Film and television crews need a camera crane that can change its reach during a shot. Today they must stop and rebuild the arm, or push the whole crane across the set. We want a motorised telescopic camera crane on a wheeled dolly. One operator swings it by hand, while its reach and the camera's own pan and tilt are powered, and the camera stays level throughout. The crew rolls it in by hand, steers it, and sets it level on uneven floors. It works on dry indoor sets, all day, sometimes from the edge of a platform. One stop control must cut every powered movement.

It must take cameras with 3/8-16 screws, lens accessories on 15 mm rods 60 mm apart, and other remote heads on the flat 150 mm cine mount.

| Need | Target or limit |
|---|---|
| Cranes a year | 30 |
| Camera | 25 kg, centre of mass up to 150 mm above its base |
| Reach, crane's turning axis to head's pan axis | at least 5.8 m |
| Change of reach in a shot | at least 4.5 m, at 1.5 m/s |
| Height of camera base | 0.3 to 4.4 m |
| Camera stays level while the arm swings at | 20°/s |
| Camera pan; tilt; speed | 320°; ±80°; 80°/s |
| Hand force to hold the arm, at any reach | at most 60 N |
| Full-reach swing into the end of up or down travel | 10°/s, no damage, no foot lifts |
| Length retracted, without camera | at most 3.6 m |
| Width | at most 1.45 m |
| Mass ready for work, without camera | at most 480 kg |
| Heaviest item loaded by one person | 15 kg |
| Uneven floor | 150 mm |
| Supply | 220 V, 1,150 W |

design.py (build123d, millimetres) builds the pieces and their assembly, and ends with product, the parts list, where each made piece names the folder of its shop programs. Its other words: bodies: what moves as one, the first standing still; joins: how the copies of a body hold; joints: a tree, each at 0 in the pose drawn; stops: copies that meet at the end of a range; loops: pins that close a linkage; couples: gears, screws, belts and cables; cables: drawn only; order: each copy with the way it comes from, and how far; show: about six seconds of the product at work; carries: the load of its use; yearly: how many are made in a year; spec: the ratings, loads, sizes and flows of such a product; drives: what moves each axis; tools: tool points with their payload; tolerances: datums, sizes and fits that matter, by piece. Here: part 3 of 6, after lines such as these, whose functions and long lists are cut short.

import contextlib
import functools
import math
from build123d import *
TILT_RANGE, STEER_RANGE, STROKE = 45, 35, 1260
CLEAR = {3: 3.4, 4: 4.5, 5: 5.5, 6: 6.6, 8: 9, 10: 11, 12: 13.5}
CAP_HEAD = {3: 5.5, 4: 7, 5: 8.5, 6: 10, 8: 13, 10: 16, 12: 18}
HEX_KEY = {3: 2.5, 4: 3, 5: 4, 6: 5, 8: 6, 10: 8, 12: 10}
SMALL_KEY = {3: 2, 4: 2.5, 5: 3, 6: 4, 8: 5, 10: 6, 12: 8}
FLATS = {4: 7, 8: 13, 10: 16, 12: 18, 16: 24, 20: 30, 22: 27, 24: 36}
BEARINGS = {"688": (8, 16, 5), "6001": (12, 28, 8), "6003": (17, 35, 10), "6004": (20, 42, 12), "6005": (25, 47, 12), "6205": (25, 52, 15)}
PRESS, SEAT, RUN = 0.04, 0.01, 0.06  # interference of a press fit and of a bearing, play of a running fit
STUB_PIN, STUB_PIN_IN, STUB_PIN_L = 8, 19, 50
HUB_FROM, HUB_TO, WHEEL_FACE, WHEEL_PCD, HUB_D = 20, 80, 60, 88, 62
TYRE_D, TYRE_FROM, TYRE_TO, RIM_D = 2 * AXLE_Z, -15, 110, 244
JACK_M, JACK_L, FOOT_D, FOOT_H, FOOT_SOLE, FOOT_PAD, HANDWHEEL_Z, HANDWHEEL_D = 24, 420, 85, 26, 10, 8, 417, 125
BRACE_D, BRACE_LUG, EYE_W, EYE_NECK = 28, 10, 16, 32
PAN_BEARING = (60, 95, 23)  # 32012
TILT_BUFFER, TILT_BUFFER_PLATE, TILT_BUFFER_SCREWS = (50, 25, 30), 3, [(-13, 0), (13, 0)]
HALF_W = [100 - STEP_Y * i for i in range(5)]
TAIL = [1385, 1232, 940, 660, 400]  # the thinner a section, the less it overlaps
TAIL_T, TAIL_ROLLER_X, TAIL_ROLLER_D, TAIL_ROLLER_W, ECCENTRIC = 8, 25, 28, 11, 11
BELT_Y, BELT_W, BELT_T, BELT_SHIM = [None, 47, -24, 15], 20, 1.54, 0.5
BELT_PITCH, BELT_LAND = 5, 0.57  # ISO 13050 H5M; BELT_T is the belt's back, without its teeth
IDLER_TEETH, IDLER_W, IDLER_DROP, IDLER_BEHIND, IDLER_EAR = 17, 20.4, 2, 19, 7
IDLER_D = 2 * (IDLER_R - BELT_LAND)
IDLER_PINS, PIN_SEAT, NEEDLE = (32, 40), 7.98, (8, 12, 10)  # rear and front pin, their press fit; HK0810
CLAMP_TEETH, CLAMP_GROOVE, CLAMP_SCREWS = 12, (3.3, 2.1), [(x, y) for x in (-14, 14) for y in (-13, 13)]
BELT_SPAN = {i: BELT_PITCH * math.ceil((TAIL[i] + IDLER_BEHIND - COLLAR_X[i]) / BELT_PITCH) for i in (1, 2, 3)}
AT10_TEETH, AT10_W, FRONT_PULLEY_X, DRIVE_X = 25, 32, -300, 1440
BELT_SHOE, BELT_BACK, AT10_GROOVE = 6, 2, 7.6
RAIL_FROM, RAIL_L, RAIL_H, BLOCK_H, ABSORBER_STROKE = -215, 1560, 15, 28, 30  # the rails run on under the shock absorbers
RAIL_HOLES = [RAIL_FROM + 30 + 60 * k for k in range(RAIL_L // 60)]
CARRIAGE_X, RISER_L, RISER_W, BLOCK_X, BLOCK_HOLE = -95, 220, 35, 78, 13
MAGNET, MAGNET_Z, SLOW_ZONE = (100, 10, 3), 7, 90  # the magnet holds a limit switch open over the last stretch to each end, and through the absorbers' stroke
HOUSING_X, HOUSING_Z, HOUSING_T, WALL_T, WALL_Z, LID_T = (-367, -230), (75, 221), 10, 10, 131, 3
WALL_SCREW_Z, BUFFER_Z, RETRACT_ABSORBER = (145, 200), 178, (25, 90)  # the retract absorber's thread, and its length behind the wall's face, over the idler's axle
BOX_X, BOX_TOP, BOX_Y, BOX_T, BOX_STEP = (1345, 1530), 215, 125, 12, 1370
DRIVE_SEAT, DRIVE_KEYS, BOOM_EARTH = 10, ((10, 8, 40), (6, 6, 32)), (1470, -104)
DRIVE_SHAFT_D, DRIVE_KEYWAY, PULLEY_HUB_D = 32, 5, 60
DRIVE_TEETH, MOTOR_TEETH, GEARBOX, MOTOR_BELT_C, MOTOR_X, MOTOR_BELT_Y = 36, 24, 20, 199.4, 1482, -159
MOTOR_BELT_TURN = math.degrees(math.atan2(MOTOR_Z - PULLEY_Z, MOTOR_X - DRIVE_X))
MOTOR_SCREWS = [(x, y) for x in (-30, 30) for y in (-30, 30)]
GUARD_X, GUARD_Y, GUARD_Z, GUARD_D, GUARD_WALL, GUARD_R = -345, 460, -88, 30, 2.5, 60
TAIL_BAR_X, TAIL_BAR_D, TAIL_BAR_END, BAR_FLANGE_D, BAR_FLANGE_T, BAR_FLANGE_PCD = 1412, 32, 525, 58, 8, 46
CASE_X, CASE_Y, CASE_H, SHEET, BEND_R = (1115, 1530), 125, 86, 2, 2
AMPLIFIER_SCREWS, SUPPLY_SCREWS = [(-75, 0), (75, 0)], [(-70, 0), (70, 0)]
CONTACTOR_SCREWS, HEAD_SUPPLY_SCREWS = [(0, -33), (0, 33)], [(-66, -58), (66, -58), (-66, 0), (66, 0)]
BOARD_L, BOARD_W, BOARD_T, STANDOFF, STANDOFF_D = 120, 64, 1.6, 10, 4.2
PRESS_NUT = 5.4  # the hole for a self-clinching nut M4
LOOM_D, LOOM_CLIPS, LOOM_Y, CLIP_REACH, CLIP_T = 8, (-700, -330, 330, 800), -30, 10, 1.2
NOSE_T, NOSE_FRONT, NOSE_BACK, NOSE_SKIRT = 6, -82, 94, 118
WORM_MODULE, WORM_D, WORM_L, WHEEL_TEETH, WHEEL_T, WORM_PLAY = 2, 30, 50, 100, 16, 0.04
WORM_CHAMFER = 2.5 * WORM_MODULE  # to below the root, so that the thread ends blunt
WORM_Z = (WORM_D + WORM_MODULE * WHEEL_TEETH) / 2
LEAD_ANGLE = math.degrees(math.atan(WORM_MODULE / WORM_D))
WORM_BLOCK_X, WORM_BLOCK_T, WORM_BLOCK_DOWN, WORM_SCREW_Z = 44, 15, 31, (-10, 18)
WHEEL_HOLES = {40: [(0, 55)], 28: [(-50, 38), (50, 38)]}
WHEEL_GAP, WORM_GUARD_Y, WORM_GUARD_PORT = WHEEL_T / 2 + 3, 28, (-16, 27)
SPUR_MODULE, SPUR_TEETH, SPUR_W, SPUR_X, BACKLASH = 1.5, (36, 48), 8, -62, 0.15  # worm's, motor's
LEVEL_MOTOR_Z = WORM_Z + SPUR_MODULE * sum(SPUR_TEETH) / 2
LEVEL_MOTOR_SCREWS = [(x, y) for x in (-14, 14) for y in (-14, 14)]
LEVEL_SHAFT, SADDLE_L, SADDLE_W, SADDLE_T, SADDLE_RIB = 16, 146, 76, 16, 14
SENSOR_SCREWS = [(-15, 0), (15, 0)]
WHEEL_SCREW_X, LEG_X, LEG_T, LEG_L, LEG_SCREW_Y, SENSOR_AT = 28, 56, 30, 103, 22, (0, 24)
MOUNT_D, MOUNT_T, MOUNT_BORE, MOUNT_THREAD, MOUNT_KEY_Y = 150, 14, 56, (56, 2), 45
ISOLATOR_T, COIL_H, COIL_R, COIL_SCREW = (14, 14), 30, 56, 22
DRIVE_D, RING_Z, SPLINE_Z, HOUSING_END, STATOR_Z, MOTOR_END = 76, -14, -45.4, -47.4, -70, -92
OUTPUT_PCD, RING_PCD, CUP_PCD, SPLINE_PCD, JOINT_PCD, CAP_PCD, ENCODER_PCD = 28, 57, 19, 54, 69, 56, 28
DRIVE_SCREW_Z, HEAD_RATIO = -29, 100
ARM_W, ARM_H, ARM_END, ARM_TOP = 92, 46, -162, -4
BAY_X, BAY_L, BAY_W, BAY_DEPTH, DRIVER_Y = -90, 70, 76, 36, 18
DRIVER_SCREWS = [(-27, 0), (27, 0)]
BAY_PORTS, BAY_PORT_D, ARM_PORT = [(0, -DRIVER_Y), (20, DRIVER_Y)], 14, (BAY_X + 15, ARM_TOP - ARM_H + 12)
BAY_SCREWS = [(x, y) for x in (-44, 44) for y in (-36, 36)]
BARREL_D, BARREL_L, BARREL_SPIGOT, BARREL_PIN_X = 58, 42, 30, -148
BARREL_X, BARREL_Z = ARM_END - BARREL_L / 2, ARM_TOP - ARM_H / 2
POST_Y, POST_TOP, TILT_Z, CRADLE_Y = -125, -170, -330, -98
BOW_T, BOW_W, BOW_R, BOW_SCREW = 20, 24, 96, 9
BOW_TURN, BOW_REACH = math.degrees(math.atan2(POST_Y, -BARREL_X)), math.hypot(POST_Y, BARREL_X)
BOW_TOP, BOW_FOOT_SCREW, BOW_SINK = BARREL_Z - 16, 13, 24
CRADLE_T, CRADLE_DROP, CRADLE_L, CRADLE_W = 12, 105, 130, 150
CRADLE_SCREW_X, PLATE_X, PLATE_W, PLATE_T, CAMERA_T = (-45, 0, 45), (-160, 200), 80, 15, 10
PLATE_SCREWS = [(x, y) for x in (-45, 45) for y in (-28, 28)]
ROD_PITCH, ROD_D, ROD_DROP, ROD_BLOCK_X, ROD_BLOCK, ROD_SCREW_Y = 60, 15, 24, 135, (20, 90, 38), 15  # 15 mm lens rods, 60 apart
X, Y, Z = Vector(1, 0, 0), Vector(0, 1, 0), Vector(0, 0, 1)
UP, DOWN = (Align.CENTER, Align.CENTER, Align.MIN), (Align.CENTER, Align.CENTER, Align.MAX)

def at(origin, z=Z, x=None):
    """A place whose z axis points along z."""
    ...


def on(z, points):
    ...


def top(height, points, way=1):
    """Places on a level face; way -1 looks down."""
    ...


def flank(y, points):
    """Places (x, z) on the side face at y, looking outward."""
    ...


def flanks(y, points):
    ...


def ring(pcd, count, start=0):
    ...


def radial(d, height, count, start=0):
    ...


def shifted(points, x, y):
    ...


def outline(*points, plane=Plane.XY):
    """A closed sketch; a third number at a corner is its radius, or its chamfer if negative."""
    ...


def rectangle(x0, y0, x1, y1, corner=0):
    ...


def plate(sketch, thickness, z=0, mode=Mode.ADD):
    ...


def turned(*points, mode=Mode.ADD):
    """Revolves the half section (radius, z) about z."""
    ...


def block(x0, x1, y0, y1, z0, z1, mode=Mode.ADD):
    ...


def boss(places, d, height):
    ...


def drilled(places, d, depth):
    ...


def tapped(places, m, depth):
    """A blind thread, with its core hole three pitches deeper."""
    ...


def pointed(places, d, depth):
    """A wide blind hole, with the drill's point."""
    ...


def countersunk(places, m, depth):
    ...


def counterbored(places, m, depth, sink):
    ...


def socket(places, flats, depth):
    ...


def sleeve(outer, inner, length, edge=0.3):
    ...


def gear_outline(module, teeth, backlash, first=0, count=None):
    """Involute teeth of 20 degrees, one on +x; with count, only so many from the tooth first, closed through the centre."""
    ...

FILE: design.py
def worm_block(motor):
    """Carries one of the worm's bearings."""
    half, high = HALF_W[4], LEVEL_MOTOR_Z - WORM_Z
    with BuildPart() as part:
        plate(rectangle(-half, -WORM_BLOCK_DOWN, half, high + 26 if motor else 27, 1.5), WORM_BLOCK_T)
        plate(rectangle(-WHEEL_GAP, -WORM_BLOCK_DOWN - 5, WHEEL_GAP, -19, 2), WORM_BLOCK_T, mode=Mode.SUBTRACT)
        tapped(on(-Y, [(y, -WORM_BLOCK_DOWN, WORM_BLOCK_T / 2) for y in (-WORM_GUARD_Y, WORM_GUARD_Y)]), 4, 8)
        drilled(top(0, [(0, 0)], -1), *BEARINGS["6001"][1:])
        drilled(top(WORM_BLOCK_T, [(0, 0)]), 22, WORM_BLOCK_T)
        tapped([at((side * half, z, WORM_BLOCK_T / 2), X * side) for side in (-1, 1) for z in WORM_SCREW_Z], 6, 14)
        if motor:
            drilled(top(WORM_BLOCK_T, [(0, high)]), 26.1, WORM_BLOCK_T)
            counterbored(top(WORM_BLOCK_T, shifted(LEVEL_MOTOR_SCREWS, 0, high)), 4, WORM_BLOCK_T, 5)
    return part.part


def make_motor_block():
    return worm_block(True)


def make_worm_block():
    return worm_block(False)


def worm_guard_screws():
    return [(x * (WORM_BLOCK_X + WORM_BLOCK_T / 2), y * WORM_GUARD_Y) for x in (-1, 1) for y in (-1, 1)]


def make_worm_guard():
    """Closes the nose under the worm and the spur gears."""
    reach = math.sqrt((WORM_MODULE * (WHEEL_TEETH / 2 + 1) + 2) ** 2 - (WORM_Z - WORM_BLOCK_DOWN - SHEET) ** 2)
    with BuildPart() as guard:
        plate(rectangle(NOSE_FRONT + 0.5, 0.5 - HALF_W[4], reach + 8, HALF_W[4] - 0.5, 2), SHEET)
        plate(rectangle(-reach, -WHEEL_GAP, reach, WHEEL_GAP, 2), SHEET, mode=Mode.SUBTRACT)
        drilled(top(SHEET, worm_guard_screws()), CLEAR[4], SHEET)
        drilled(top(SHEET, [WORM_GUARD_PORT]), BAY_PORT_D, SHEET)
    return guard.part


def make_worm():
    """Single start, right hand."""
    lead, tip, root = math.pi * WORM_MODULE, WORM_D / 2 + WORM_MODULE, WORM_D / 2 - 1.25 * WORM_MODULE
    gap = lambda r: lead / 4 + WORM_PLAY / 2 + (r - WORM_D / 2) * math.tan(math.radians(20))
    end, journal, turns = -SPUR_X + 2 * SPUR_W, WORM_BLOCK_X + BEARINGS["6001"][2], 5
    with BuildPart(mode=Mode.PRIVATE) as groove:
        with BuildLine() as path:
            Helix(lead, lead, WORM_D / 2)
        sweep(outline((root, -gap(root)), (tip + 0.5, -gap(tip + 0.5)), (tip + 0.5, gap(tip + 0.5)), (root, gap(root)), plane=Plane.XZ), path=path.wire(), is_frenet=True)
    with BuildPart() as worm:
        turned((0, -journal), (6, -journal, -0.5), (6, -WORM_BLOCK_X), (8, -WORM_BLOCK_X), (8, -WORM_L / 2), (tip, -WORM_L / 2, -WORM_CHAMFER), (tip, WORM_L / 2, -WORM_CHAMFER), (8, WORM_L / 2), (8, WORM_BLOCK_X), (6, WORM_BLOCK_X),
               (6, journal + 1), (4.99, journal + 1), (4.99, end, -0.5), (0, end))
        for k in range(-turns, turns):
            add(Pos(0, 0, k * lead) * groove.part, mode=Mode.SUBTRACT)
        block(4, 6, -6, 6, end - 12, end, Mode.SUBTRACT)
    return worm.part


def spur_gear(teeth):
    with BuildPart() as gear:
        with BuildSketch():
            Polygon(*gear_outline(SPUR_MODULE, teeth, BACKLASH), align=None)
        extrude(amount=SPUR_W)
        turned((0, 0), (14, 0), (14, SPUR_W), (12, SPUR_W, 1), (12, 2 * SPUR_W), (0, 2 * SPUR_W))
        drilled(top(2 * SPUR_W, [(0, 0)]), 10, 2 * SPUR_W)
        drilled([at((12, 0, 1.5 * SPUR_W), X)], 4, 12)
    return gear.part


def make_worm_gear():
    return spur_gear(SPUR_TEETH[0])


def make_motor_gear():
    return spur_gear(SPUR_TEETH[1])


def make_worm_wheel():
    """A half wheel with helical teeth."""
    twist = math.degrees(WHEEL_T * math.tan(math.radians(LEAD_ANGLE)) / (WORM_MODULE * WHEEL_TEETH / 2))
    points = gear_outline(WORM_MODULE, WHEEL_TEETH, WORM_PLAY, 1, WHEEL_TEETH // 2 - 1)
    with BuildPart() as wheel:
        add(Solid.make_loft([Pos(0, 0, way * WHEEL_T / 2) * Rot(0, 0, way * twist / 2) * Wire.make_polygon([(x, y, 0) for x, y in points]) for way in (-1, 1)], ruled=True))
        block(-WORM_Z, WORM_Z, -WORM_Z, SADDLE_T, -WHEEL_T, WHEEL_T, Mode.SUBTRACT)
        for d, spots in WHEEL_HOLES.items():
            drilled(top(WHEEL_T / 2, spots), d, WHEEL_T)
        tapped(on(-Y, [(x, SADDLE_T, 0) for x in (-WHEEL_SCREW_X, WHEEL_SCREW_X)]), 8, 15)
    return wheel.part


def leg_screws():
    return [(x, y) for x in (-LEG_X, LEG_X) for y in (-LEG_SCREW_Y, LEG_SCREW_Y)]


def make_saddle():
    with BuildPart() as saddle:
        plate(rectangle(-SADDLE_L / 2, -SADDLE_W / 2, SADDLE_L / 2, SADDLE_W / 2, 2), SADDLE_T)
        block(-16, 16, -SADDLE_W / 2, SADDLE_W / 2, -SADDLE_RIB, 0)
        drilled(flank(SADDLE_W / 2, [(0, 0)]), LEVEL_SHAFT, SADDLE_W)
        drilled(top(-SADDLE_RIB, [(0, 0)], -1), 6, SADDLE_RIB)
        counterbored(top(SADDLE_T, leg_screws()), 8, SADDLE_T, 8)
        counterbored(top(0, [(-WHEEL_SCREW_X, 0), (WHEEL_SCREW_X, 0)], -1), 8, SADDLE_T, 8)
        tapped(top(SADDLE_T, shifted(SENSOR_SCREWS, *SENSOR_AT)), 3, 7)
    return saddle.part


def make_level_shaft():
    half, r = HALF_W[4] + NOSE_T, (LEVEL_SHAFT - RUN / 2) / 2
    with BuildPart() as shaft:
        turned((0, -half), (r, -half, -0.5), (r, half, -0.5), (0, half))
        block(r - 1, r + 1, -r, r, -7, 7, Mode.SUBTRACT)
    return shaft.part


def make_mount_leg():
    with BuildPart() as leg:
        Box(LEG_T, SADDLE_W, LEG_L, align=DOWN)
        for side in (-1, 1):
            extrude(outline((-10, -5, 3.5), (10, -5, 3.5), (10, -68, 3.5), (-10, -68, 3.5), plane=Plane.XZ.offset(side * SADDLE_W / 2)), amount=-side * 8, dir=-Y, mode=Mode.SUBTRACT)
        extrude(outline((-25, -26, 8), (25, -26, 8), (25, -68, 8), (-25, -68, 8), plane=Plane.YZ), amount=LEG_T, both=True, mode=Mode.SUBTRACT)
        block(LEG_T / 2 - 7, LEG_T, -SADDLE_W, SADDLE_W, -86, -73, Mode.SUBTRACT)
        tapped(top(0, [(0, -LEG_SCREW_Y), (0, LEG_SCREW_Y)]) + top(-LEG_L, [(0, -LEG_SCREW_Y), (0, LEG_SCREW_Y)], -1), 8, 16)
    return leg.part


def make_mount_plate():
    """The flat cine (Mitchell) mount: a 150 plate with a bore and a key."""
    with BuildPart() as part:
        turned((MOUNT_BORE / 2 + 0.1, 0, -1), (MOUNT_D / 2, 0, -1), (MOUNT_D / 2, MOUNT_T, -1), (MOUNT_BORE / 2 + 0.1, MOUNT_T))
        countersunk(top(0, leg_screws(), -1), 8, MOUNT_T)
        drilled(top(MOUNT_T, [(0, MOUNT_KEY_Y)]), 8.1, MOUNT_T)
    return part.part


def coil_screws():
    return [(COIL_R * math.cos(a) - v * math.sin(a), COIL_R * math.sin(a) + v * math.cos(a)) for a in (k * math.pi / 2 for k in range(4)) for v in (-COIL_SCREW, COIL_SCREW)]


def make_isolator_top():
    t, r = ISOLATOR_T[0], MOUNT_BORE / 2
    with BuildPart() as part:
        turned((18, -t), (MOUNT_D / 2, -t, -1), (MOUNT_D / 2, 0, -1), (r, 0), (r, MOUNT_T + 26, -1.2), (18, MOUNT_T + 26))
        countersunk(top(0, coil_screws()), 5, t)
        drilled(top(0, [(0, MOUNT_KEY_Y)]), 8, t)
    return part.part


def make_mount_nut():
    with BuildPart() as nut:
        turned((MOUNT_BORE / 2, 0), (38, 0, -0.5), (38, 6, -0.5), (35, 6), (35, 20, -1), (MOUNT_BORE / 2, 20))
        drilled(radial(70, 13, 4, 45), 6.2, 3)
    return nut.part


def make_isolator_base():
    t = ISOLATOR_T[1]
    with BuildPart() as part:
        turned((0, -2), (17.5, -2), (17.5, 0), (MOUNT_D / 2, 0, -1), (MOUNT_D / 2, t, -1), (0, t))
        countersunk(top(0, coil_screws(), -1), 5, t)
        counterbored(top(t, ring(OUTPUT_PCD, 6)), 3, t + 2, 5)
    return part.part


# ---- Head drive

def make_gear_housing():
    r = DRIVE_D / 2 - RUN / 2
    with BuildPart() as housing:
        turned((35, ARM_TOP, -0.3), (r, ARM_TOP, -0.5), (r, HOUSING_END, -0.5), (30, HOUSING_END, -0.3), (30, SPLINE_Z), (24, SPLINE_Z), (24, RING_Z), (35, RING_Z))
        tapped(top(RING_Z, ring(RING_PCD, 6)) + top(SPLINE_Z, ring(SPLINE_PCD, 6, 30), -1) + top(HOUSING_END, ring(JOINT_PCD, 4, 45), -1), 3, 8)
        tapped(radial(2 * r, DRIVE_SCREW_Z, 4), 5, 9)
    return housing.part


def make_output_hub():
    """Joins the flexspline to the inner ring of the output bearing."""
    with BuildPart() as hub:
        turned((0, RING_Z + 5), (9.99, RING_Z + 5, -0.5), (9.99, RING_Z), (17.5, RING_Z), (17.5, RING_Z - 10), (5.49, RING_Z - 10), (5.49, RING_Z - 13, -0.3), (0, RING_Z - 13))
        counterbored(top(RING_Z - 10, ring(OUTPUT_PCD, 6), -1), 3, 10, 3.5)
        tapped(top(RING_Z - 10, ring(CUP_PCD, 6, 30), -1), 3, 7.2)
    return hub.part


def make_motor_housing():
    with BuildPart() as housing:
        turned((30.05, HOUSING_END), (DRIVE_D / 2 - 0.1, HOUSING_END), (DRIVE_D / 2 - 0.1, -60, -0.5), (31, -60), (31, MOTOR_END), (25.02, MOTOR_END, -0.3), (25.02, STATOR_Z), (24, STATOR_Z), (24, -64),
               (8 - SEAT / 2, -64, -0.3), (8 - SEAT / 2, -59), (6.5, -59), (6.5, -57.5), (30.05, -57.5))
        drilled(top(-60, ring(JOINT_PCD, 4, 45), -1), CLEAR[3], 13)
        tapped(top(MOTOR_END, ring(CAP_PCD, 4), -1), 3, 8)
        drilled([at((DRIVE_D / 2, 0, SPLINE_Z - 8.8), X)], 4.2, 9)
    return housing.part


def make_rotor_shaft():
    with BuildPart() as shaft:
        turned((0, SPLINE_Z - 0.5), (4, SPLINE_Z - 0.5, -0.3), (4, -64), (5, -64), (5, STATOR_Z + 2), (14, STATOR_Z + 2), (14, STATOR_Z), (12.98, STATOR_Z), (12.98, STATOR_Z - 14, -0.3), (5, STATOR_Z - 14),
               (5, MOTOR_END + 3), (4, MOTOR_END + 3), (4, MOTOR_END - 3, -0.3), (0, MOTOR_END - 3))
    return shaft.part


def make_motor_cap():
    with BuildPart() as cap:
        turned((8, MOTOR_END + 3, -0.3), (24.98, MOTOR_END + 3, -0.5), (24.98, MOTOR_END), (31, MOTOR_END), (31, MOTOR_END - 6, -1), (6.5, MOTOR_END - 6), (6.5, MOTOR_END - 2), (8, MOTOR_END - 2))
        drilled(top(MOTOR_END - 6, ring(CAP_PCD, 4), -1), CLEAR[3], 6)
        drilled(top(MOTOR_END - 6, ring(ENCODER_PCD, 2), -1), 3, 9)
        drilled(top(MOTOR_END - 6, [(14.5, 14.5)], -1), 6.5, 9)
    return cap.part


# ---- Head

def driver_screws():
    return shifted(DRIVER_SCREWS, BAY_X, -DRIVER_Y) + shifted(DRIVER_SCREWS, BAY_X, DRIVER_Y)


def make_pan_arm():
    half, low = ARM_W / 2, ARM_TOP - ARM_H
    with BuildPart() as arm:
        plate(outline((ARM_END, -half, -14), (half, -half, 32), (half, half, 32), (ARM_END, half, -14)), ARM_H, low)
        plate(rectangle(BAY_X - BAY_L / 2, -BAY_W / 2, BAY_X + BAY_L / 2, BAY_W / 2, 9), BAY_DEPTH, low, Mode.SUBTRACT)
        drilled(top(ARM_TOP, [(0, 0)]), DRIVE_D, ARM_H)
        drilled(flanks(half, [(0, DRIVE_SCREW_Z)]), CLEAR[5], 12)
        pointed([at((ARM_END, 0, BARREL_Z), -X)], BARREL_SPIGOT, 27)
        counterbored(top(ARM_TOP, [(BARREL_PIN_X, 0)]), 6, ARM_H / 2, 4)
        tapped(top(low, shifted(BAY_SCREWS, BAY_X, 0), -1), 3, 8)
        drilled(top(ARM_TOP, driver_screws()), 3, ARM_H - BAY_DEPTH)
        drilled(flank(-half, [ARM_PORT]), BAY_PORT_D, half - BAY_W / 2)
    return arm.part


def make_bay_cover():
    with BuildPart() as cover:
        plate(rectangle(-49, -41, 49, 41, 4), SHEET)
        drilled(top(SHEET, BAY_SCREWS), CLEAR[3], SHEET)
        drilled(top(SHEET, BAY_PORTS), BAY_PORT_D, SHEET)
    return cover.part


def bow_screws(reach, pitch):
    return [(reach + u, 0) for u in (-pitch, pitch)]


def make_arm_barrel():
    """Plugs into the pan arm along +x; the bow stands in its slanted slot."""
    half, seat, r = BARREL_L / 2, BOW_TOP - BARREL_Z, BARREL_D / 2
    with BuildPart() as barrel:
        revolve(outline((-half, 0), (-half, r, -4), (half, r, -1), (half, (BARREL_SPIGOT - RUN) / 2), (half + 26, (BARREL_SPIGOT - RUN) / 2, -1), (half + 26, 0)), axis=Axis.X)
        with Locations(Pos(0, 0, seat) * Rot(0, 0, BOW_TURN)):
            Box(3 * r, BOW_T + 0.4, r, align=DOWN, mode=Mode.SUBTRACT)
        counterbored([Rot(0, 0, BOW_TURN) * p for p in top(r, bow_screws(0, BOW_SCREW))], 6, r - seat, BOW_SINK)
        drilled(top(r, [(BARREL_PIN_X - BARREL_X, 0)]), 6, 2 * r)
    return barrel.part


def make_head_bow():
    """Sweeps from the barrel down and round to the tilt post."""
    low, half = POST_TOP - BOW_TOP, BOW_W / 2
    end = BOW_REACH + BOW_FOOT_SCREW + 10
    with BuildPart() as bow:
        plate(outline((-half - 4, 0), (-half - 4, low, BOW_R + BOW_W), (end, low), (end, low + BOW_W - 2, 6), (half + 4, low + BOW_W - 2, BOW_R - 6), (half + 4, 0)), BOW_T)
        tapped(on(Y, [(x, 0, BOW_T / 2) for x, _ in bow_screws(0, BOW_SCREW)]), 6, 14)
        counterbored(on(Y, [(x, low + BOW_W - 2, BOW_T / 2) for x, _ in bow_screws(BOW_REACH, BOW_FOOT_SCREW)]), 6, BOW_W, 7)
    return bow.part


def make_tilt_post():
    """Lies in the tilt drive's frame: y is up."""
    half, high = ARM_W / 2, POST_TOP - TILT_Z
    right = [(half, -half, 30), (half, 34, 20), (33, 58, 20), (33, high - 32, 3), (24, high - 26, 9), (24, high, 2)]
    with BuildPart() as post:
        plate(outline(*right, *[(-x, y, r) for x, y, r in right[::-1]]), ARM_H, ARM_TOP - ARM_H)
        drilled(top(ARM_TOP, [(0, 0)]), DRIVE_D, ARM_H)
        plate(rectangle(-25, 54, 25, high - 40, 9), BAY_DEPTH, ARM_TOP - BAY_DEPTH, Mode.SUBTRACT)
        drilled([at((side * half, 0, DRIVE_SCREW_Z), X * side) for side in (-1, 1)], CLEAR[5], 12)
        turn = math.radians(BOW_TURN)
        tapped(on(Y, [(-u * math.cos(turn), high, ARM_TOP - ARM_H / 2 + u * math.sin(turn)) for u, _ in bow_screws(0, BOW_FOOT_SCREW)]), 6, 14)
    return post.part


def make_output_shim():
    with BuildPart() as shim:
        Cylinder(17.5, 2, align=DOWN)
        drilled(top(0, ring(OUTPUT_PCD, 6)), CLEAR[3], 2)
    return shim.part


def make_cradle_arm():
    half = CRADLE_L / 2
    with BuildPart() as arm:
        plate(outline((-half, -CRADLE_DROP, 2), (half, -CRADLE_DROP, 2), (half, 30 - CRADLE_DROP, 20), (28, 34, 28), (-28, 34, 28), (-half, 30 - CRADLE_DROP, 20)), CRADLE_T)
        counterbored(top(CRADLE_T, ring(OUTPUT_PCD, 6)), 3, CRADLE_T, 3.5)
        countersunk(top(0, [(x, PLATE_T / 2 - CRADLE_DROP) for x in CRADLE_SCREW_X], -1), 6, CRADLE_T)
    return arm.part


def make_cradle_base():
    near = CRADLE_Y + CRADLE_T
    with BuildPart() as base:
        plate(outline((-CRADLE_L / 2, near), (CRADLE_L / 2, near), (CRADLE_L / 2, near + CRADLE_W - 20, 10), (-CRADLE_L / 2, near + CRADLE_W - 20, 10)), PLATE_T)
        plate(rectangle(-32, near + 26, 32, near + CRADLE_W - 34, 10), PLATE_T, mode=Mode.SUBTRACT)
        tapped(flank(near, [(x, PLATE_T / 2) for x in CRADLE_SCREW_X]), 6, 15)
        drilled(top(PLATE_T, PLATE_SCREWS), 6, PLATE_T)
    return base.part


def rod_block_screws():
    return [(x, y) for x in (-ROD_BLOCK_X, ROD_BLOCK_X) for y in (-ROD_SCREW_Y, ROD_SCREW_Y)]


def make_camera_plate():
    """Its slots take 3/8-16 camera screws."""
    with BuildPart() as part:
        plate(rectangle(PLATE_X[0], -PLATE_W / 2, PLATE_X[1], PLATE_W / 2, 15), CAMERA_T)
        with BuildSketch():
            with Locations((-95, 0), (95, 0)):
                SlotOverall(56, 11)
        extrude(amount=CAMERA_T, mode=Mode.SUBTRACT)
        countersunk(top(CAMERA_T, PLATE_SCREWS + rod_block_screws()), 6, CAMERA_T)
    return part.part


def make_rod_block():
    t, w, h = ROD_BLOCK
    with BuildPart() as part:
        plate(outline((-w / 2, 0), (-w / 2, -h, 12), (w / 2, -h, 12), (w / 2, 0)), t)
        drilled(top(t, [(-ROD_PITCH / 2, -ROD_DROP), (ROD_PITCH / 2, -ROD_DROP)]), ROD_D + 0.03, t)
        tapped(on(Y, [(y, 0, t / 2) for y in (-ROD_SCREW_Y, ROD_SCREW_Y)]), 6, 12)
        drilled([at((side * w / 2, -ROD_DROP, t / 2), X * side) for side in (-1, 1)], 5, (w - ROD_PITCH) / 2)
    return part.part


def make_lens_rod():
    with BuildPart() as rod:
        Cylinder(ROD_D / 2, PLATE_X[1] - PLATE_X[0], align=UP)
    return rod.part

# ---- Standard parts and bought units

@functools.cache
def screw(kind, m, length):
    """ISO 4762 cap, 7380 button, 10642 countersunk, 4017 hexagon and 4026 set screws."""
    r, lead = m / 2, min(0.6, m / 8)
    shank = [(0, -length), (r - lead, -length), (r, lead - length)]
    with BuildPart() as part:
        if kind == "Cap":
            turned(*shank, (r, 0), (CAP_HEAD[m] / 2, 0), (CAP_HEAD[m] / 2, m, -0.08 * m), (0, m))
            socket(top(m, [(0, 0)]), HEX_KEY[m], 0.55 * m)
        elif kind == "Button":
            head, high = {3: 2.85, 4: 3.8, 5: 4.75, 6: 5.25, 8: 7, 10: 8.75}[m], 0.55 * m
            turned(*shank, (r, 0), (head, 0), (head, 0.15 * high), (0.88 * head, 0.45 * high), (0.68 * head, 0.78 * high), (0.42 * head, high), (0, high))
            socket(top(high, [(0, 0)]), SMALL_KEY[m], 0.35 * m)
        elif kind == "Sunk":
            turned(*shank, (r, -0.62 * m), (1.12 * m, 0), (0, 0))
            socket(top(0, [(0, 0)]), SMALL_KEY[m], 0.4 * m)
        elif kind == "Hex":
            turned(*shank, (r, 0), (0, 0))
            plate(outline(*ring(FLATS[m] / math.cos(math.pi / 6), 6)), 0.64 * m)
        else:
            turned(*shank, (r, 0), (0, 0))
            socket(top(0, [(0, 0)]), m / 2, 0.45 * min(m, length))
    return part.part


@functools.cache
def nut(m, height, insert=0):
    with BuildPart() as part:
        plate(outline(*ring(FLATS[m] / math.cos(math.pi / 6), 6)), height)
        if insert:
            boss(top(height, [(0, 0)]), 0.9 * FLATS[m], insert)
        drilled(top(height + insert, [(0, 0)]), m, height + insert)
    return part.part


@functools.cache
def dowel(d, length):
    with BuildPart() as pin:
        turned((0, 0), (d / 2, 0, -0.4), (d / 2, length, -0.4), (0, length))
    return pin.part


def make_spring_pin():
    with BuildPart() as pin:
        turned((STUB_PIN / 2 - 1.5, 0), (STUB_PIN / 2, 0, -0.7), (STUB_PIN / 2, -STUB_PIN_L, -0.7), (STUB_PIN / 2 - 1.5, -STUB_PIN_L))
        block(-0.5, 0.5, -STUB_PIN, 0, -STUB_PIN_L, 0, Mode.SUBTRACT)
    return pin.part


@functools.cache
def bearing_ring(name, outer):
    bore, outside, width = BEARINGS[name]
    split = bore + 0.32 * (outside - bore)
    return sleeve(outside, split + 0.6, width) if outer else sleeve(split, bore, width, 0.1)


def taper_ring(cup):
    """32012: the cone's back stands on z = 0."""
    bore, outside, width = PAN_BEARING
    with BuildPart() as part:
        if cup:
            turned((45.6, 5.5), (outside / 2, 5.5), (outside / 2, width, -0.5), (41.1, width))
        else:
            turned((bore / 2, 0), (38, 0), (38, 2), (45.5, 5.5), (41.5, width - 2), (bore / 2, width - 2))
    return part.part


def flanged_bush(bore, outside, length, flange, thickness):
    """The flange's back lies on z = 0."""
    with BuildPart() as bush:
        turned((bore / 2, thickness - length), (outside / 2, thickness - length, -0.3), (outside / 2, 0), (flange / 2, 0), (flange / 2, thickness), (bore / 2, thickness))
    return bush.part


def shoulder_screw(d, length, m, thread, head, high):
    """ISO 7379: the shoulder is a little under size."""
    with BuildPart() as part:
        turned((0, -length - thread), (m / 2, -length - thread, -0.6), (m / 2, -length), ((d - RUN) / 2, -length), ((d - RUN) / 2, 0), (head / 2, 0), (head / 2, high, -1), (0, high))
        socket(top(high, [(0, 0)]), d / 2, high / 2)
    return part.part


def make_tyre():
    r, seat, a, b = TYRE_D / 2, RIM_D / 2 - 11.5, TYRE_FROM, TYRE_TO  # the beads are stretched over the rim
    middle = (a + b) / 2
    with BuildPart() as tyre:
        turned((seat, a + 15), (RIM_D / 2 + 1, a + 15), (RIM_D / 2 + 2, a + 7), (r - 44, a, 60), (r - 3, a + 6, 20), (r, middle - 25), (r, middle + 25), (r - 3, b - 6, 20), (r - 44, b, 60), (RIM_D / 2 + 2, b - 7), (RIM_D / 2 + 1, b - 12), (seat, b - 12))
        turned((seat, a + 24), (r - 44, a + 10), (r - 14, a + 18), (r - 14, b - 18), (r - 44, b - 10), (seat, b - 22), mode=Mode.SUBTRACT)
        for z in (middle - 30, middle - 10, middle + 10, middle + 30):
            turned((r - 6, z - 2), (r + 1, z - 2.5), (r + 1, z + 2.5), (r - 6, z + 2), mode=Mode.SUBTRACT)
        with Locations((0, 0, a + 8), (0, 0, b - 8)):
            with PolarLocations(r - 2, 48, 3.75):
                Box(14, 4, 30, mode=Mode.SUBTRACT)
    return tyre.part


def make_rim():
    """An alloy wheel with six forked spokes."""
    r, a, b = RIM_D / 2, TYRE_FROM + 10, TYRE_TO - 7
    with BuildPart(mode=Mode.PRIVATE) as spokes:
        with BuildSketch(Plane.XY.offset(WHEEL_FACE)):
            Circle(58)
            with PolarLocations(0, 6, 8):
                Polygon((45, -17), (82, -17), (r - 10, -27), (r - 10, -13), (82, -4), (58, -3), (58, 3), (82, 4), (r - 8, -4), (r - 8, 10), (84, 17), (45, 17), align=None)
        extrude(amount=b - WHEEL_FACE)
        turned((HUB_D / 2, WHEEL_FACE), (58, WHEEL_FACE), (r - 12, b - 18), (r - 12, b - 1), (84, b - 4), (56, WHEEL_FACE + 24), (HUB_D / 2, WHEEL_FACE + 24), mode=Mode.INTERSECT)
    with BuildPart() as rim:
        turned((r, a, -1), (r, a + 5), (r - 9, a + 5), (r - 9, b - 5), (r, b - 5), (r, b, -1), (r - 10, b), (r - 13, b - 6), (r - 13, a + 4), (r - 10, a))
        add(spokes.part)
        counterbored(top(b, ring(WHEEL_PCD, 4, 45)), 10, b - WHEEL_FACE, b - WHEEL_FACE - 12)
    return rim.part


def make_handwheel():
    r, high = HANDWHEEL_D / 2 - 7, 27
    with BuildPart() as wheel:
        Cylinder(18, 22, align=UP)
        with Locations((0, 0, high)):
            Torus(r, 7)
        for turn in (0, 120, 240):
            extrude(outline((14, 10), (r, high - 4), (r, high + 3), (14, 19), plane=Plane.XZ.rotated((0, 0, turn))), amount=5, both=True)
        boss(top(high, [(r, 0)]), 10, 20)
        with Locations((r, 0, high + 18)):
            add(sleeve(17, 0, 66, 2))
        drilled(top(22, [(0, 0)]), JACK_M, 22)
    return wheel.part


def make_jack_foot():
    """The spindle turns in it on a flat end."""
    with BuildPart() as foot:
        turned((0, 0), (FOOT_D / 2, 0, -0.5), (FOOT_D / 2, 8), (18, FOOT_H), (JACK_M / 2 + 0.1, FOOT_H), (JACK_M / 2 + 0.1, FOOT_SOLE), (0, FOOT_SOLE))
    return foot.part


def make_jack_spindle():
    with BuildPart() as rod:
        turned((0, -JACK_L), (JACK_M / 2, -JACK_L, -0.6), (JACK_M / 2, 0), (0, 0))
    return rod.part


def make_rod_end():
    """The eye's bore runs along y, the shank along -z."""
    with BuildPart() as end:
        Cylinder(16, 12, rotation=(90, 0, 0))
        Cylinder(8.5, EYE_W, rotation=(90, 0, 0))
        Cylinder(6, 54, align=DOWN)
        Cylinder(6.02, EYE_W, rotation=(90, 0, 0), mode=Mode.SUBTRACT)
    return end.part


def star_knob(d, m, length):
    """DIN 6336: the hub's end lies on z = 0, the stud points to -z."""
    with BuildPart() as knob:
        with BuildSketch(Plane.XY.offset(0.3 * d)):
            Circle(d / 2)
            with PolarLocations(0.56 * d, 7):
                Circle(0.14 * d, mode=Mode.SUBTRACT)
        extrude(amount=0.3 * d)
        Cylinder(0.22 * d, 0.3 * d, align=UP)
        Cylinder(m / 2, length, align=DOWN)
    return knob.part


def make_ball_knob():
    with BuildPart() as ball:
        with Locations((0, 0, 10)):
            Sphere(12.5)
        Box(30, 30, 10, align=DOWN, mode=Mode.SUBTRACT)
        drilled(top(0, [(0, 0)], -1), 6, 13)
    return ball.part


def stud_roller(d, width, neck, stud):
    """The shoulder lies on z = 0, the M8 stud points to -z."""
    with BuildPart() as roller:
        turned((0, -stud), (4, -stud, -0.5), (4, 0), (7, 0), (7, neck), (d / 2, neck, -1), (d / 2, neck + width, -1), (9, neck + width), (9, neck + width - 0.5), (0, neck + width - 0.5))
        socket(top(neck + width, [(0, 0)]), 4, 4)
    return roller.part


def make_eccentric_roller():
    """Its collar turns in the tail plate to take up the play, 1 mm each way; a nut locks it."""
    with BuildPart() as roller:
        add(stud_roller(TAIL_ROLLER_D, TAIL_ROLLER_W, 1, TAIL_T + 11))
        Cylinder(ECCENTRIC / 2, TAIL_T - 0.5, align=DOWN)
    return roller.part


def make_sheet_screw():
    """ISO 7049, 2.9 x 6.5."""
    with BuildPart() as part:
        turned((0, -6.5), (0.3, -6.5), (1.45, -4.2), (1.45, 0), (2.75, 0), (2.75, 1.4), (1.8, 2.4), (0, 2.4))
        with Locations((0, 0, 2.4)):
            Box(2.8, 0.6, 1.4, align=DOWN, mode=Mode.SUBTRACT)
            Box(0.6, 2.8, 1.4, align=DOWN, mode=Mode.SUBTRACT)
    return part.part


def make_glide():
    with BuildPart() as glide:
        turned((0, -31), (5, -31, -0.6), (5, -5), (10, -5), (10, 0, -1.5), (0, 0))
    return glide.part


def make_guide_screw():
    with BuildPart() as part:
        turned((0, -30), (8, -30, -1), (8, 0, -1), (0, 0))
        socket(top(0, [(0, 0)]), 8, 7)
    return part.part


def stage_belt(i):
    """An open 5M belt round the top wall of its section, whose ends meet in the inner section's clamp; the front idler's axis is the origin.
    Its teeth, 2.06 high, look inward and travel with the clamps."""
    span = BELT_SPAN[i]
    with BuildPart() as belt:
        with BuildSketch(Plane.XZ):
            with Locations((span / 2, 0)):
                SlotCenterToCenter(span, IDLER_D + 2 * BELT_T)
                SlotCenterToCenter(span, IDLER_D, mode=Mode.SUBTRACT)
        extrude(amount=BELT_W / 2, both=True)
    return belt.part


def toothed_belt(pitch, teeth, span, width, back, land, tooth):
    """Round pulleys at the origin and at x = span; tooth is half a tooth's outline (along, depth below the land)."""
    r1, r2 = (n * pitch / (2 * math.pi) for n in teeth)
    a = math.asin((r1 - r2) / span)
    run, wrap = span * math.cos(a), r2 * (math.pi - 2 * a)
    length = 2 * run + wrap + r1 * (math.pi + 2 * a)

    def spot(s, h):
        if s < run:
            return (r1 + h) * math.sin(a) + s * math.cos(a), (r1 + h) * math.cos(a) - s * math.sin(a), -width / 2
        if s < run + wrap:
            t = math.pi / 2 - a - (s - run) / r2
            return span + (r2 + h) * math.cos(t), (r2 + h) * math.sin(t), -width / 2
        if s < 2 * run + wrap:
            s -= run + wrap
            return span + (r2 + h) * math.sin(a) - s * math.cos(a), -(r2 + h) * math.cos(a) - s * math.sin(a), -width / 2
        t = a - math.pi / 2 - (s - 2 * run - wrap) / r1
        return (r1 + h) * math.cos(t), (r1 + h) * math.sin(t), -width / 2

    count, half = round(length / pitch), [(u, -land - depth) for u, depth in tooth]
    inside = [spot((k + 0.5) * length / count + u, h) for k in range(count) for u, h in [(-u, h) for u, h in half[::-1]] + half]
    ends = [spot(s, back) for s in (0, run, run + wrap / 2, run + wrap, 2 * run + wrap, (2 * run + wrap + length) / 2)]
    with BuildPart() as belt:
        with BuildLine() as smooth:
            Line(ends[0], ends[1])
            ThreePointArc(*ends[1:4])
            Line(ends[3], ends[4])
            ThreePointArc(ends[4], ends[5], ends[0])
        extrude(Face(smooth.wire(), [Wire.make_polygon(inside)]), amount=width, dir=Z)
    return belt.part


def make_main_belt():
    return toothed_belt(10, (AT10_TEETH, AT10_TEETH), DRIVE_X - FRONT_PULLEY_X, AT10_W, 1, 1, [(2.5, 2.5), (3.67, 0)])


def make_motor_belt():
    return toothed_belt(8, (DRIVE_TEETH, MOTOR_TEETH), MOTOR_BELT_C, 30, 1.6, 0.7, [(1.2, 3.3), (2.3, 2), (2.6, 0)])


def pulley(pitch, teeth, land, depth, groove, face, phase, flanged=True):
    """Centred on z = 0; phase turns its first groove from +x."""
    r = teeth * pitch / (2 * math.pi) - land - 0.1
    with BuildPart() as part:
        with BuildSketch(Plane.XY.offset(-face / 2)):
            Circle(r)
            with PolarLocations(r, teeth, phase):
                Polygon((0.5, groove / 2 + 0.2), (-depth, 0.36 * groove), (-depth, -0.36 * groove), (0.5, -groove / 2 - 0.2), align=None, mode=Mode.SUBTRACT)
        extrude(amount=face)
        if flanged:
            boss(top(face / 2, [(0, 0)]) + top(-face / 2, [(0, 0)], -1), 2 * r + 7.5, 2)
    return part.part


def keyed(bore, width, depth):
    Cylinder(bore / 2, 200, mode=Mode.SUBTRACT)
    block(0, bore / 2 + depth, -width / 2, width / 2, -100, 100, Mode.SUBTRACT)


def make_stage_idler():
    """Two needle bearings HK0810 are pressed into it; the ears beside it guide the belt."""
    with BuildPart() as part:
        add(pulley(BELT_PITCH, IDLER_TEETH, BELT_LAND, *CLAMP_GROOVE[::-1], IDLER_W, 90, flanged=False))
        Hole(NEEDLE[1] / 2)
    return part.part


def make_belt_pulley():
    with BuildPart() as part:
        add(pulley(10, AT10_TEETH, 1, 2.7, AT10_GROOVE, AT10_W + 2, 90 - 180 / AT10_TEETH))
        boss(top(19, [(0, 0)]), PULLEY_HUB_D, 14)
        keyed(DRIVE_SHAFT_D, DRIVE_KEYS[0][0], 3.3)
        drilled([at((0, PULLEY_HUB_D / 2, 26), Y)], 6, PULLEY_HUB_D / 2)
    return part.part


def make_idler_pulley():
    with BuildPart() as part:
        add(pulley(10, AT10_TEETH, 1, 2.7, AT10_GROOVE, AT10_W + 2, 90 - 180 / AT10_TEETH))
        drilled(top(19, [(0, 0)]) + top(-19, [(0, 0)], -1), *BEARINGS["6003"][1:])
        Hole(15)
    return part.part


def motor_belt_pulley(teeth):
    """Keyed, with a set screw; its grooves stand under the belt's teeth."""
    r1, r2 = (n * 8 / (2 * math.pi) for n in (DRIVE_TEETH, MOTOR_TEETH))
    a = math.asin((r1 - r2) / MOTOR_BELT_C)
    behind = -4 / r1 if teeth == DRIVE_TEETH else (4 - MOTOR_BELT_C * math.cos(a)) % 8 / r2
    with BuildPart() as part:
        add(pulley(8, teeth, 0.7, 3.6, 6.4, 32, MOTOR_BELT_TURN + 90 - math.degrees(a + behind)))
        keyed(20, 6, 2.8)
        drilled([at((0, r1, 0), Y)], 5, r1)
    return part.part


def key(width, height, length):
    with BuildPart() as part:
        with BuildSketch():
            SlotOverall(length, width)
        extrude(amount=height)
    return part.part


def make_servo():
    """80 frame servo with brake, encoder and gearhead: the flange lies on z = 0, the plugs point to -y."""
    with BuildPart() as servo:
        plate(rectangle(-40, -40, 40, 40, -5), 14, -14)
        boss(top(-14, [(0, 0)], -1), 78, 66)
        plate(rectangle(-40, -40, 40, 40, -9), 135, -215)
        boss(top(-215, [(0, 0)], -1), 70, 25)
        boss(top(0, [(0, 0)]), 60, 3)
        boss(flank(-40, [(0, -200)]), 16, 12)
        boss(flank(-26, [(16, -227)]), 12, 24)
        drilled(top(3, [(0, 0)]), 20.1, 40)
        drilled(top(0, MOTOR_SCREWS), 6, 14)
    return servo.part


def make_servo_shaft():
    end = 18 - MOTOR_BELT_Y - BOX_Y
    with BuildPart() as shaft:
        turned((0, -36.9), (10, -36.9), (10, end, -0.5), (0, end))
        block(0, 12.5, -3, 3, end - 32, end - 4)
    return shaft.part


def rail_section(length, play):
    w, n = 7.5 + play, 5.5 + play
    half = [(w, -play), (w, 6.75), (n, 8.7), (n, 10.2), (w, 12), (w, 14.25 + play), (w - 0.75, RAIL_H + play)]
    with BuildPart() as bar:
        extrude(outline(*half, *[(-y, z) for y, z in half[::-1]], plane=Plane.YZ), amount=length / 2, both=True)
    return bar.part


def make_rail():
    with BuildPart() as rail:
        add(rail_section(RAIL_L, 0))
        spots = top(RAIL_H, [(x - RAIL_FROM - RAIL_L / 2, 0) for x in RAIL_HOLES])
        drilled(spots, 4.5, RAIL_H)
        drilled(spots, 7.5, 5.3)
    return rail.part


def block_holes():
    return [(u, v) for u in (-BLOCK_HOLE, BLOCK_HOLE) for v in (-BLOCK_HOLE, BLOCK_HOLE)]


def make_rail_block():
    with BuildPart() as part:
        block(-19.7, 19.7, -17, 17, 4.3, BLOCK_H)
        block(-30.7, 30.7, -16.5, 16.5, 4.3, BLOCK_H - 1.2)
        add(rail_section(62, 0.1), mode=Mode.SUBTRACT)
        drilled(top(BLOCK_H, block_holes()), 4, 5)
    return part.part


def make_retract_absorber():
    """Drawn pressed in, as the retracted carriage holds it; its collar bears on the wall."""
    (d, behind), length = RETRACT_ABSORBER, CARRIAGE_X - RISER_L / 2 - HOUSING_X[1] - 0.2
    with BuildPart() as part:
        turned((0, -behind), (d / 2, -behind, -1), (d / 2, 0), (16, 0), (16, 14, -1), (4, 14), (4, length - 8), (9, length - 8), (9, length, -1), (0, length))
    return part.part


def make_tilt_buffer():
    """Bonded to its steel plate, with wells down to the screws."""
    length, width, height = TILT_BUFFER
    with BuildPart() as part:
        plate(rectangle(-length / 2, -width / 2, length / 2, width / 2, 2), height - TILT_BUFFER_PLATE, TILT_BUFFER_PLATE)
        fillet(part.edges().group_by(Axis.Z)[-1], 1.5)
        drilled(top(height, TILT_BUFFER_SCREWS), CAP_HEAD[5] + 1, height)
    return part.part


def make_tilt_buffer_plate():
    length, width, _ = TILT_BUFFER
    with BuildPart() as part:
        plate(rectangle(-length / 2, -width / 2, length / 2, width / 2, 2), TILT_BUFFER_PLATE)
        drilled(top(TILT_BUFFER_PLATE, TILT_BUFFER_SCREWS), CLEAR[5], TILT_BUFFER_PLATE)
    return part.part


def make_shock_absorber():
    length = TAIL[0] - CARRIAGE_X - RISER_L / 2 - STROKE
    with BuildPart() as part:
        turned((0, -10), (5, -10), (5, 0), (22, 0, -1), (22, 18), (24, 18), (24, 66, -5), (6, 66), (6, length - 14), (10, length - 14), (10, length, -2), (0, length))
    return part.part


def unit(length, width, height, screws, m, foot):
    """A cased unit standing on z = 0, with wells down to its screw holes."""
    with BuildPart() as part:
        plate(rectangle(-length / 2, -width / 2, length / 2, width / 2, -1.5), height)
        counterbored(top(height, screws), m, height, height - foot)
    return part.part


def make_amplifier():
    with BuildPart() as part:
        add(unit(165, 130, 45, AMPLIFIER_SCREWS, 4, 4))
        for k in range(9):
            block(-60, 60, 7 * k - 2, 7 * k + 2, 33, 45, Mode.SUBTRACT)
        block(-60, 60, -60, -48, 45, 55)
    return part.part


def make_supply():
    with BuildPart() as part:
        add(unit(155, 97, 30, SUPPLY_SCREWS, 4, 4))
        block(64, 78, -40, -8, 18, 30, Mode.SUBTRACT)
    return part.part


def make_contactor():
    with BuildPart() as part:
        add(unit(45, 78, 38, CONTACTOR_SCREWS, 4, 4))
        block(-20, 20, -16, 16, 38, 56)
    return part.part


def make_head_supply():
    with BuildPart() as part:
        add(unit(146, 76, 76, shifted(HEAD_SUPPLY_SCREWS, 0, 29), 4, 4))
    return part.part


def make_standoff():
    """Self-clinching; z = 0 is the sheet's far face."""
    return sleeve(STANDOFF_D, 3, STANDOFF, 0.1)


def make_press_nut():
    with BuildPart() as nut:
        turned((2, 0.1 - SHEET), ((PRESS_NUT + PRESS) / 2, 0.1 - SHEET), ((PRESS_NUT + PRESS) / 2, 0), (4, 0), (4, 2.4, -0.3), (2, 2.4))
    return nut.part


def panel_part(thread, flange, high, behind):
    """A socket or switch; the panel's face lies on z = 0."""
    r = thread / 2
    with BuildPart() as part:
        turned((0, -behind), (r - 1, -behind), (r - 1, -9), (r, -9), (r, 0), (flange / 2, 0), (flange / 2, 3, -1), (r - 1, 3), (r - 1, high, -1), (r - 4, high), (r - 4, 2), (0, 2))
    return part.part


def plug(thread, high, d, length):
    """Sits locked in its socket; the panel's face lies on z = 0."""
    nose = thread / 2 - 4.1
    with BuildPart() as part:
        turned((0, 2), (nose, 2), (nose, high), (d / 2, high, -1), (d / 2, high + 0.7 * length), (6, high + length), (0, high + length))
    return part.part


def make_stop_button():
    with BuildPart() as part:
        turned((0, -42), (10, -42), (10, -14), (11, -14), (11, 0), (15, 0), (15, 9), (10, 9), (10, 18), (20, 18), (20, 30, 8), (0, 30))
    return part.part


def grommet(hole, bore, panel, lip=2):
    r = hole / 2
    with BuildPart() as part:
        turned((bore / 2, -panel - 2), (r + lip, -panel - 2, -0.8), (r + lip, -panel), (r, -panel), (r, 0), (r + 2, 0), (r + 2, 2, -0.8), (bore / 2, 2))
    return part.part


def p_clip(d):
    with BuildPart() as clip:
        with BuildSketch(Plane.YZ):
            with Locations((CLIP_REACH, d / 2 + CLIP_T)):
                Circle(d / 2 + CLIP_T)
            with Locations((CLIP_REACH / 4, CLIP_T / 2)):
                Rectangle(1.5 * CLIP_REACH, CLIP_T)
            with Locations((CLIP_REACH, d / 2 + CLIP_T)):
                Circle(d / 2, mode=Mode.SUBTRACT)
        extrude(amount=5, both=True)
        drilled(top(CLIP_T, [(0, 0)]), CLEAR[4], CLIP_T)
    return clip.part


def make_tube_plug():
    with BuildPart() as plug:
        turned((0, -14), (TAIL_BAR_D / 2 - 2.6, -14, -1), (TAIL_BAR_D / 2 - 2.6, 0), (TAIL_BAR_D / 2, 0), (TAIL_BAR_D / 2, 5, 3), (0, 5))
    return plug.part


def make_monitor():
    """On a ball mount, whose clamp lies round the guard rail, along x; the screen looks along +y, the sockets toward -y."""
    with BuildPart(mode=Mode.PRIVATE) as screen:
        extrude(outline((-70, 0, 5), (70, 0, 5), (70, 128, 5), (-70, 128, 5), plane=Plane.XZ), amount=12, both=True)
        block(-63, 63, 11, 12, 20, 120, Mode.SUBTRACT)
        block(-26, 32, -22, -12, 53, 106)
        block(-60, -46, -18, -12, 56, 98)
        boss(flank(-12, [(x, z) for x in (-22, 0, 22) for z in (18, 38)]), 10, 12)
    with BuildPart() as monitor:
        block(-60, 45, -20, 20, -20, 20)
        turned((0, 20), (13, 20), (13, 32, -3), (5, 32), (5, 46), (0, 46))
        Cylinder(GUARD_D / 2, 130, rotation=(0, 90, 0), mode=Mode.SUBTRACT)
        with Locations(Pos(0, 0, 42) * Rot(0, -5, 0)):
            add(screen.part)
    return monitor.part


def make_hand_control():
    """A rocker grip with a clamp round the tail bar, which runs along y."""
    with BuildPart() as control:
        Cylinder(TAIL_BAR_D / 2 + 8, 36, rotation=(90, 0, 0))
        block(-10, 10, -10, 10, 0, 36)
        plate(rectangle(-17, -22, 17, 22, 9), 112, 32)
        block(17, 23, -9, 9, 92, 132)
        boss(on(X, [(17, 0, 52), (17, 0, 74)]), 14, 8)
        Cylinder(TAIL_BAR_D / 2, 36, rotation=(90, 0, 0), mode=Mode.SUBTRACT)
    return control.part


def make_level_motor():
    with BuildPart() as motor:
        turned((0, -140), (21, -140, -2), (21, -118), (26, -118, -2), (26, -46), (25.5, -46), (25.5, -44), (26, -44), (26, 0, -1), (13, 0), (13, 3), (0, 3))
        drilled(top(3, [(0, 0)]), 10.06, 25)
        drilled(top(0, LEVEL_MOTOR_SCREWS), 4, 9)
    return motor.part


def make_level_motor_shaft():
    end = 2 * SPUR_W - SPUR_X - WORM_BLOCK_X
    with BuildPart() as shaft:
        turned((0, -21.9), (4.99, -21.9), (4.99, end, -0.5), (0, end))
        block(4, 6, -6, 6, end - 14, end, Mode.SUBTRACT)
    return shaft.part


def make_coil():
    """A wire-rope isolator: two bars along y and six loops."""
    with BuildPart() as coil:
        for z in (0, COIL_H - 7):
            block(-6, 6, -28, 28, z, z + 7)
        with Locations(*[at((0, y, COIL_H / 2), Y) for y in (-15, -9, -3, 3, 9, 15)]):
            Torus(COIL_H / 2 - 3, 1.6)
        drilled(top(COIL_H, [(0, -COIL_SCREW), (0, COIL_SCREW)]) + top(0, [(0, -COIL_SCREW), (0, COIL_SCREW)], -1), 5, 7)
    return coil.part


def make_output_ring_outer():
    with BuildPart() as part:
        add(sleeve(70, 41.6, 12))
        drilled(top(12, ring(RING_PCD, 6)), 3.4, 12)
        drilled(top(12, ring(RING_PCD, 6)), 6.5, 3.3)
    return part.part


def make_output_ring_inner():
    with BuildPart() as part:
        add(sleeve(41.4, 20, 12))
        drilled(top(12, ring(OUTPUT_PCD, 6)), 3, 12)
    return part.part


def make_circular_spline():
    with BuildPart() as part:
        add(sleeve(60, 43.3, 6.5, 0.5))
        drilled(top(6.5, ring(SPLINE_PCD, 12)), 3.5, 6.5)
    return part.part


def make_flexspline():
    with BuildPart() as cup:
        turned((5.5, -21.4), (13.6, -21.4), (13.6, -21.1), (19.4, -21.1), (21.2, -19.3), (21.2, -0.5), (21.45, 0), (21.45, 6.5), (20.65, 6.5), (20.65, -19), (19.1, -20.6), (13.6, -20.6), (13.6, -17.8), (5.5, -17.8))
        drilled(top(-17.8, ring(CUP_PCD, 6, 30)), 3.5, 3.6)
    return cup.part


def make_wave_generator():
    with BuildPart() as plug:
        turned((4, 0), (20.5, 0), (20.5, 6.2), (18.9, 6.2), (18.9, 4), (16.5, 4), (16.5, 6.2), (9.4, 6.2), (9.4, 11.1), (4, 11.1))
        drilled([at((9.4, 0, 8.8), X)], 3, 9.4)
    return plug.part


def make_stator():
    """The stack's end lies on z = 0, the windings stand out at both ends."""
    with BuildPart() as stator:
        turned((17.5, 0), (18.5, 0), (18.5, 4, -1), (23.4, 4, -1), (23.4, 0), (25, 0), (25, -14), (23.4, -14), (23.4, -18, -1), (18.5, -18, -1), (18.5, -14), (17.5, -14))
    return stator.part


def make_encoder():
    with BuildPart() as encoder:
        with BuildSketch():
            SlotOverall(36, 22)
        extrude(amount=9)
        counterbored(top(9, ring(ENCODER_PCD, 2)), 3, 9, 5)
    return encoder.part


def make_limit_magnet():
    with BuildPart() as bar:
        Box(*MAGNET, align=UP)
    return bar.part


def magnet(d, height):
    with BuildPart() as disc:
        Cylinder(d / 2, height, align=UP)
    return disc.part


# ---- Layout: where each copy stands, what it moves with, and the order in which it is fitted

PLACES, BODIES, JOINS, STEPS, STAGE_IDLERS = {}, {"dolly": []}, [], [[]], []
FLIP, HERE = Rot(180, 0, 0), Location()


class Link:
    """Pieces that move as one body, placed in one frame."""

    def __init__(self, body, frame):
        self.body, self.frame = body, frame

    def __mul__(self, place):
        return Link(self.body, self.frame * place)

    def carrying(self, body):
        return Link(body, self.frame)

    def point(self, *xyz):
        return list((self.frame * Pos(*xyz)).position)

    def way(self, vector):
        return list((self.frame * Pos(vector)).position - self.frame.position)

    def copy(self, name, place=HERE):
        PLACES.setdefault(name, []).append(self.frame * place)
        BODIES.setdefault(self.body, []).append(f"{name}-{len(PLACES[name])}")
        return BODIES[self.body][-1]

    def step(self, copies, way=Z, travel=80, path=(), in_place=None):
        how = {"in_place": in_place} if in_place else {"path": [self.way(v) for v in path]} if path else {"from": self.way(way), "travel": travel}
        STEPS[-1].append({"put": copies, **(how if STEPS[-1] else {})})

    def put(self, name, places=HERE, way=Z, travel=80, path=(), in_place=None, **joins):
        """Fits a copy at each place, coming from the piece's own direction way; joins are kind=copy or copies."""
        made = []
        for place in places if isinstance(places, list) else [places]:
            made.append(self.copy(name, place))
            link, last = self * place, STEPS[-1][-1] if len(made) > 1 else {}
            if "screw" in name and math.dist(last.get("from", (9, 9, 9)), link.way(way)) < 1e-6:
                last["put"].append(made[-1])
            else:
                link.step([made[-1]], way, travel, path, in_place)
            for kind, others in joins.items():
                JOINS.extend([made[-1], other, kind] for other in ([others] if isinstance(others, str) else others))
        return made if isinstance(places, list) else made[0]

    def screws(self, kind, m, length, places):
        return self.put(f"{kind} screw M{m}x{length}", places, travel=length + 4)

    def bearing(self, size, place, inner, way=Z, travel=40, seat=None, shaft=None):
        """A ball bearing whose outer ring belongs here, and whose inner ring belongs to the body inner; one of them may be a press fit."""
        rings = [self.copy(f"Bearing {size} outer ring", place), self.carrying(inner).copy(f"Bearing {size} inner ring", place)]
        (self * place).step(rings, way, travel)
        JOINS.extend([one, other, "press"] for one, other in zip(rings, (seat, shaft)) if other)

    @contextlib.contextmanager
    def aside(self, group, way=Z, travel=80, path=()):
        """What is put meanwhile is built on the bench and then fitted as a whole."""
        STEPS.append([])
        yield
        steps = STEPS.pop()
        first = not STEPS[-1]
        STEPS[-1].append({"group": group, "steps": steps})
        STEPS[-1].append({"put": ["@" + group]}) if first else self.step(["@" + group], way, travel, path)


def placed(name, part):
    return [place * part for place in PLACES[name]]


def upright(origin, z):
    """A place whose z axis is level and whose y axis points up."""
    return at(origin, z, Z.cross(z))


def side(x, y, z):
    """On a side face, looking outward."""
    return upright((x, y, z), Y * math.copysign(1, y))


def sides(x, y, z):
    return [side(x, -y, z), side(x, y, z)]
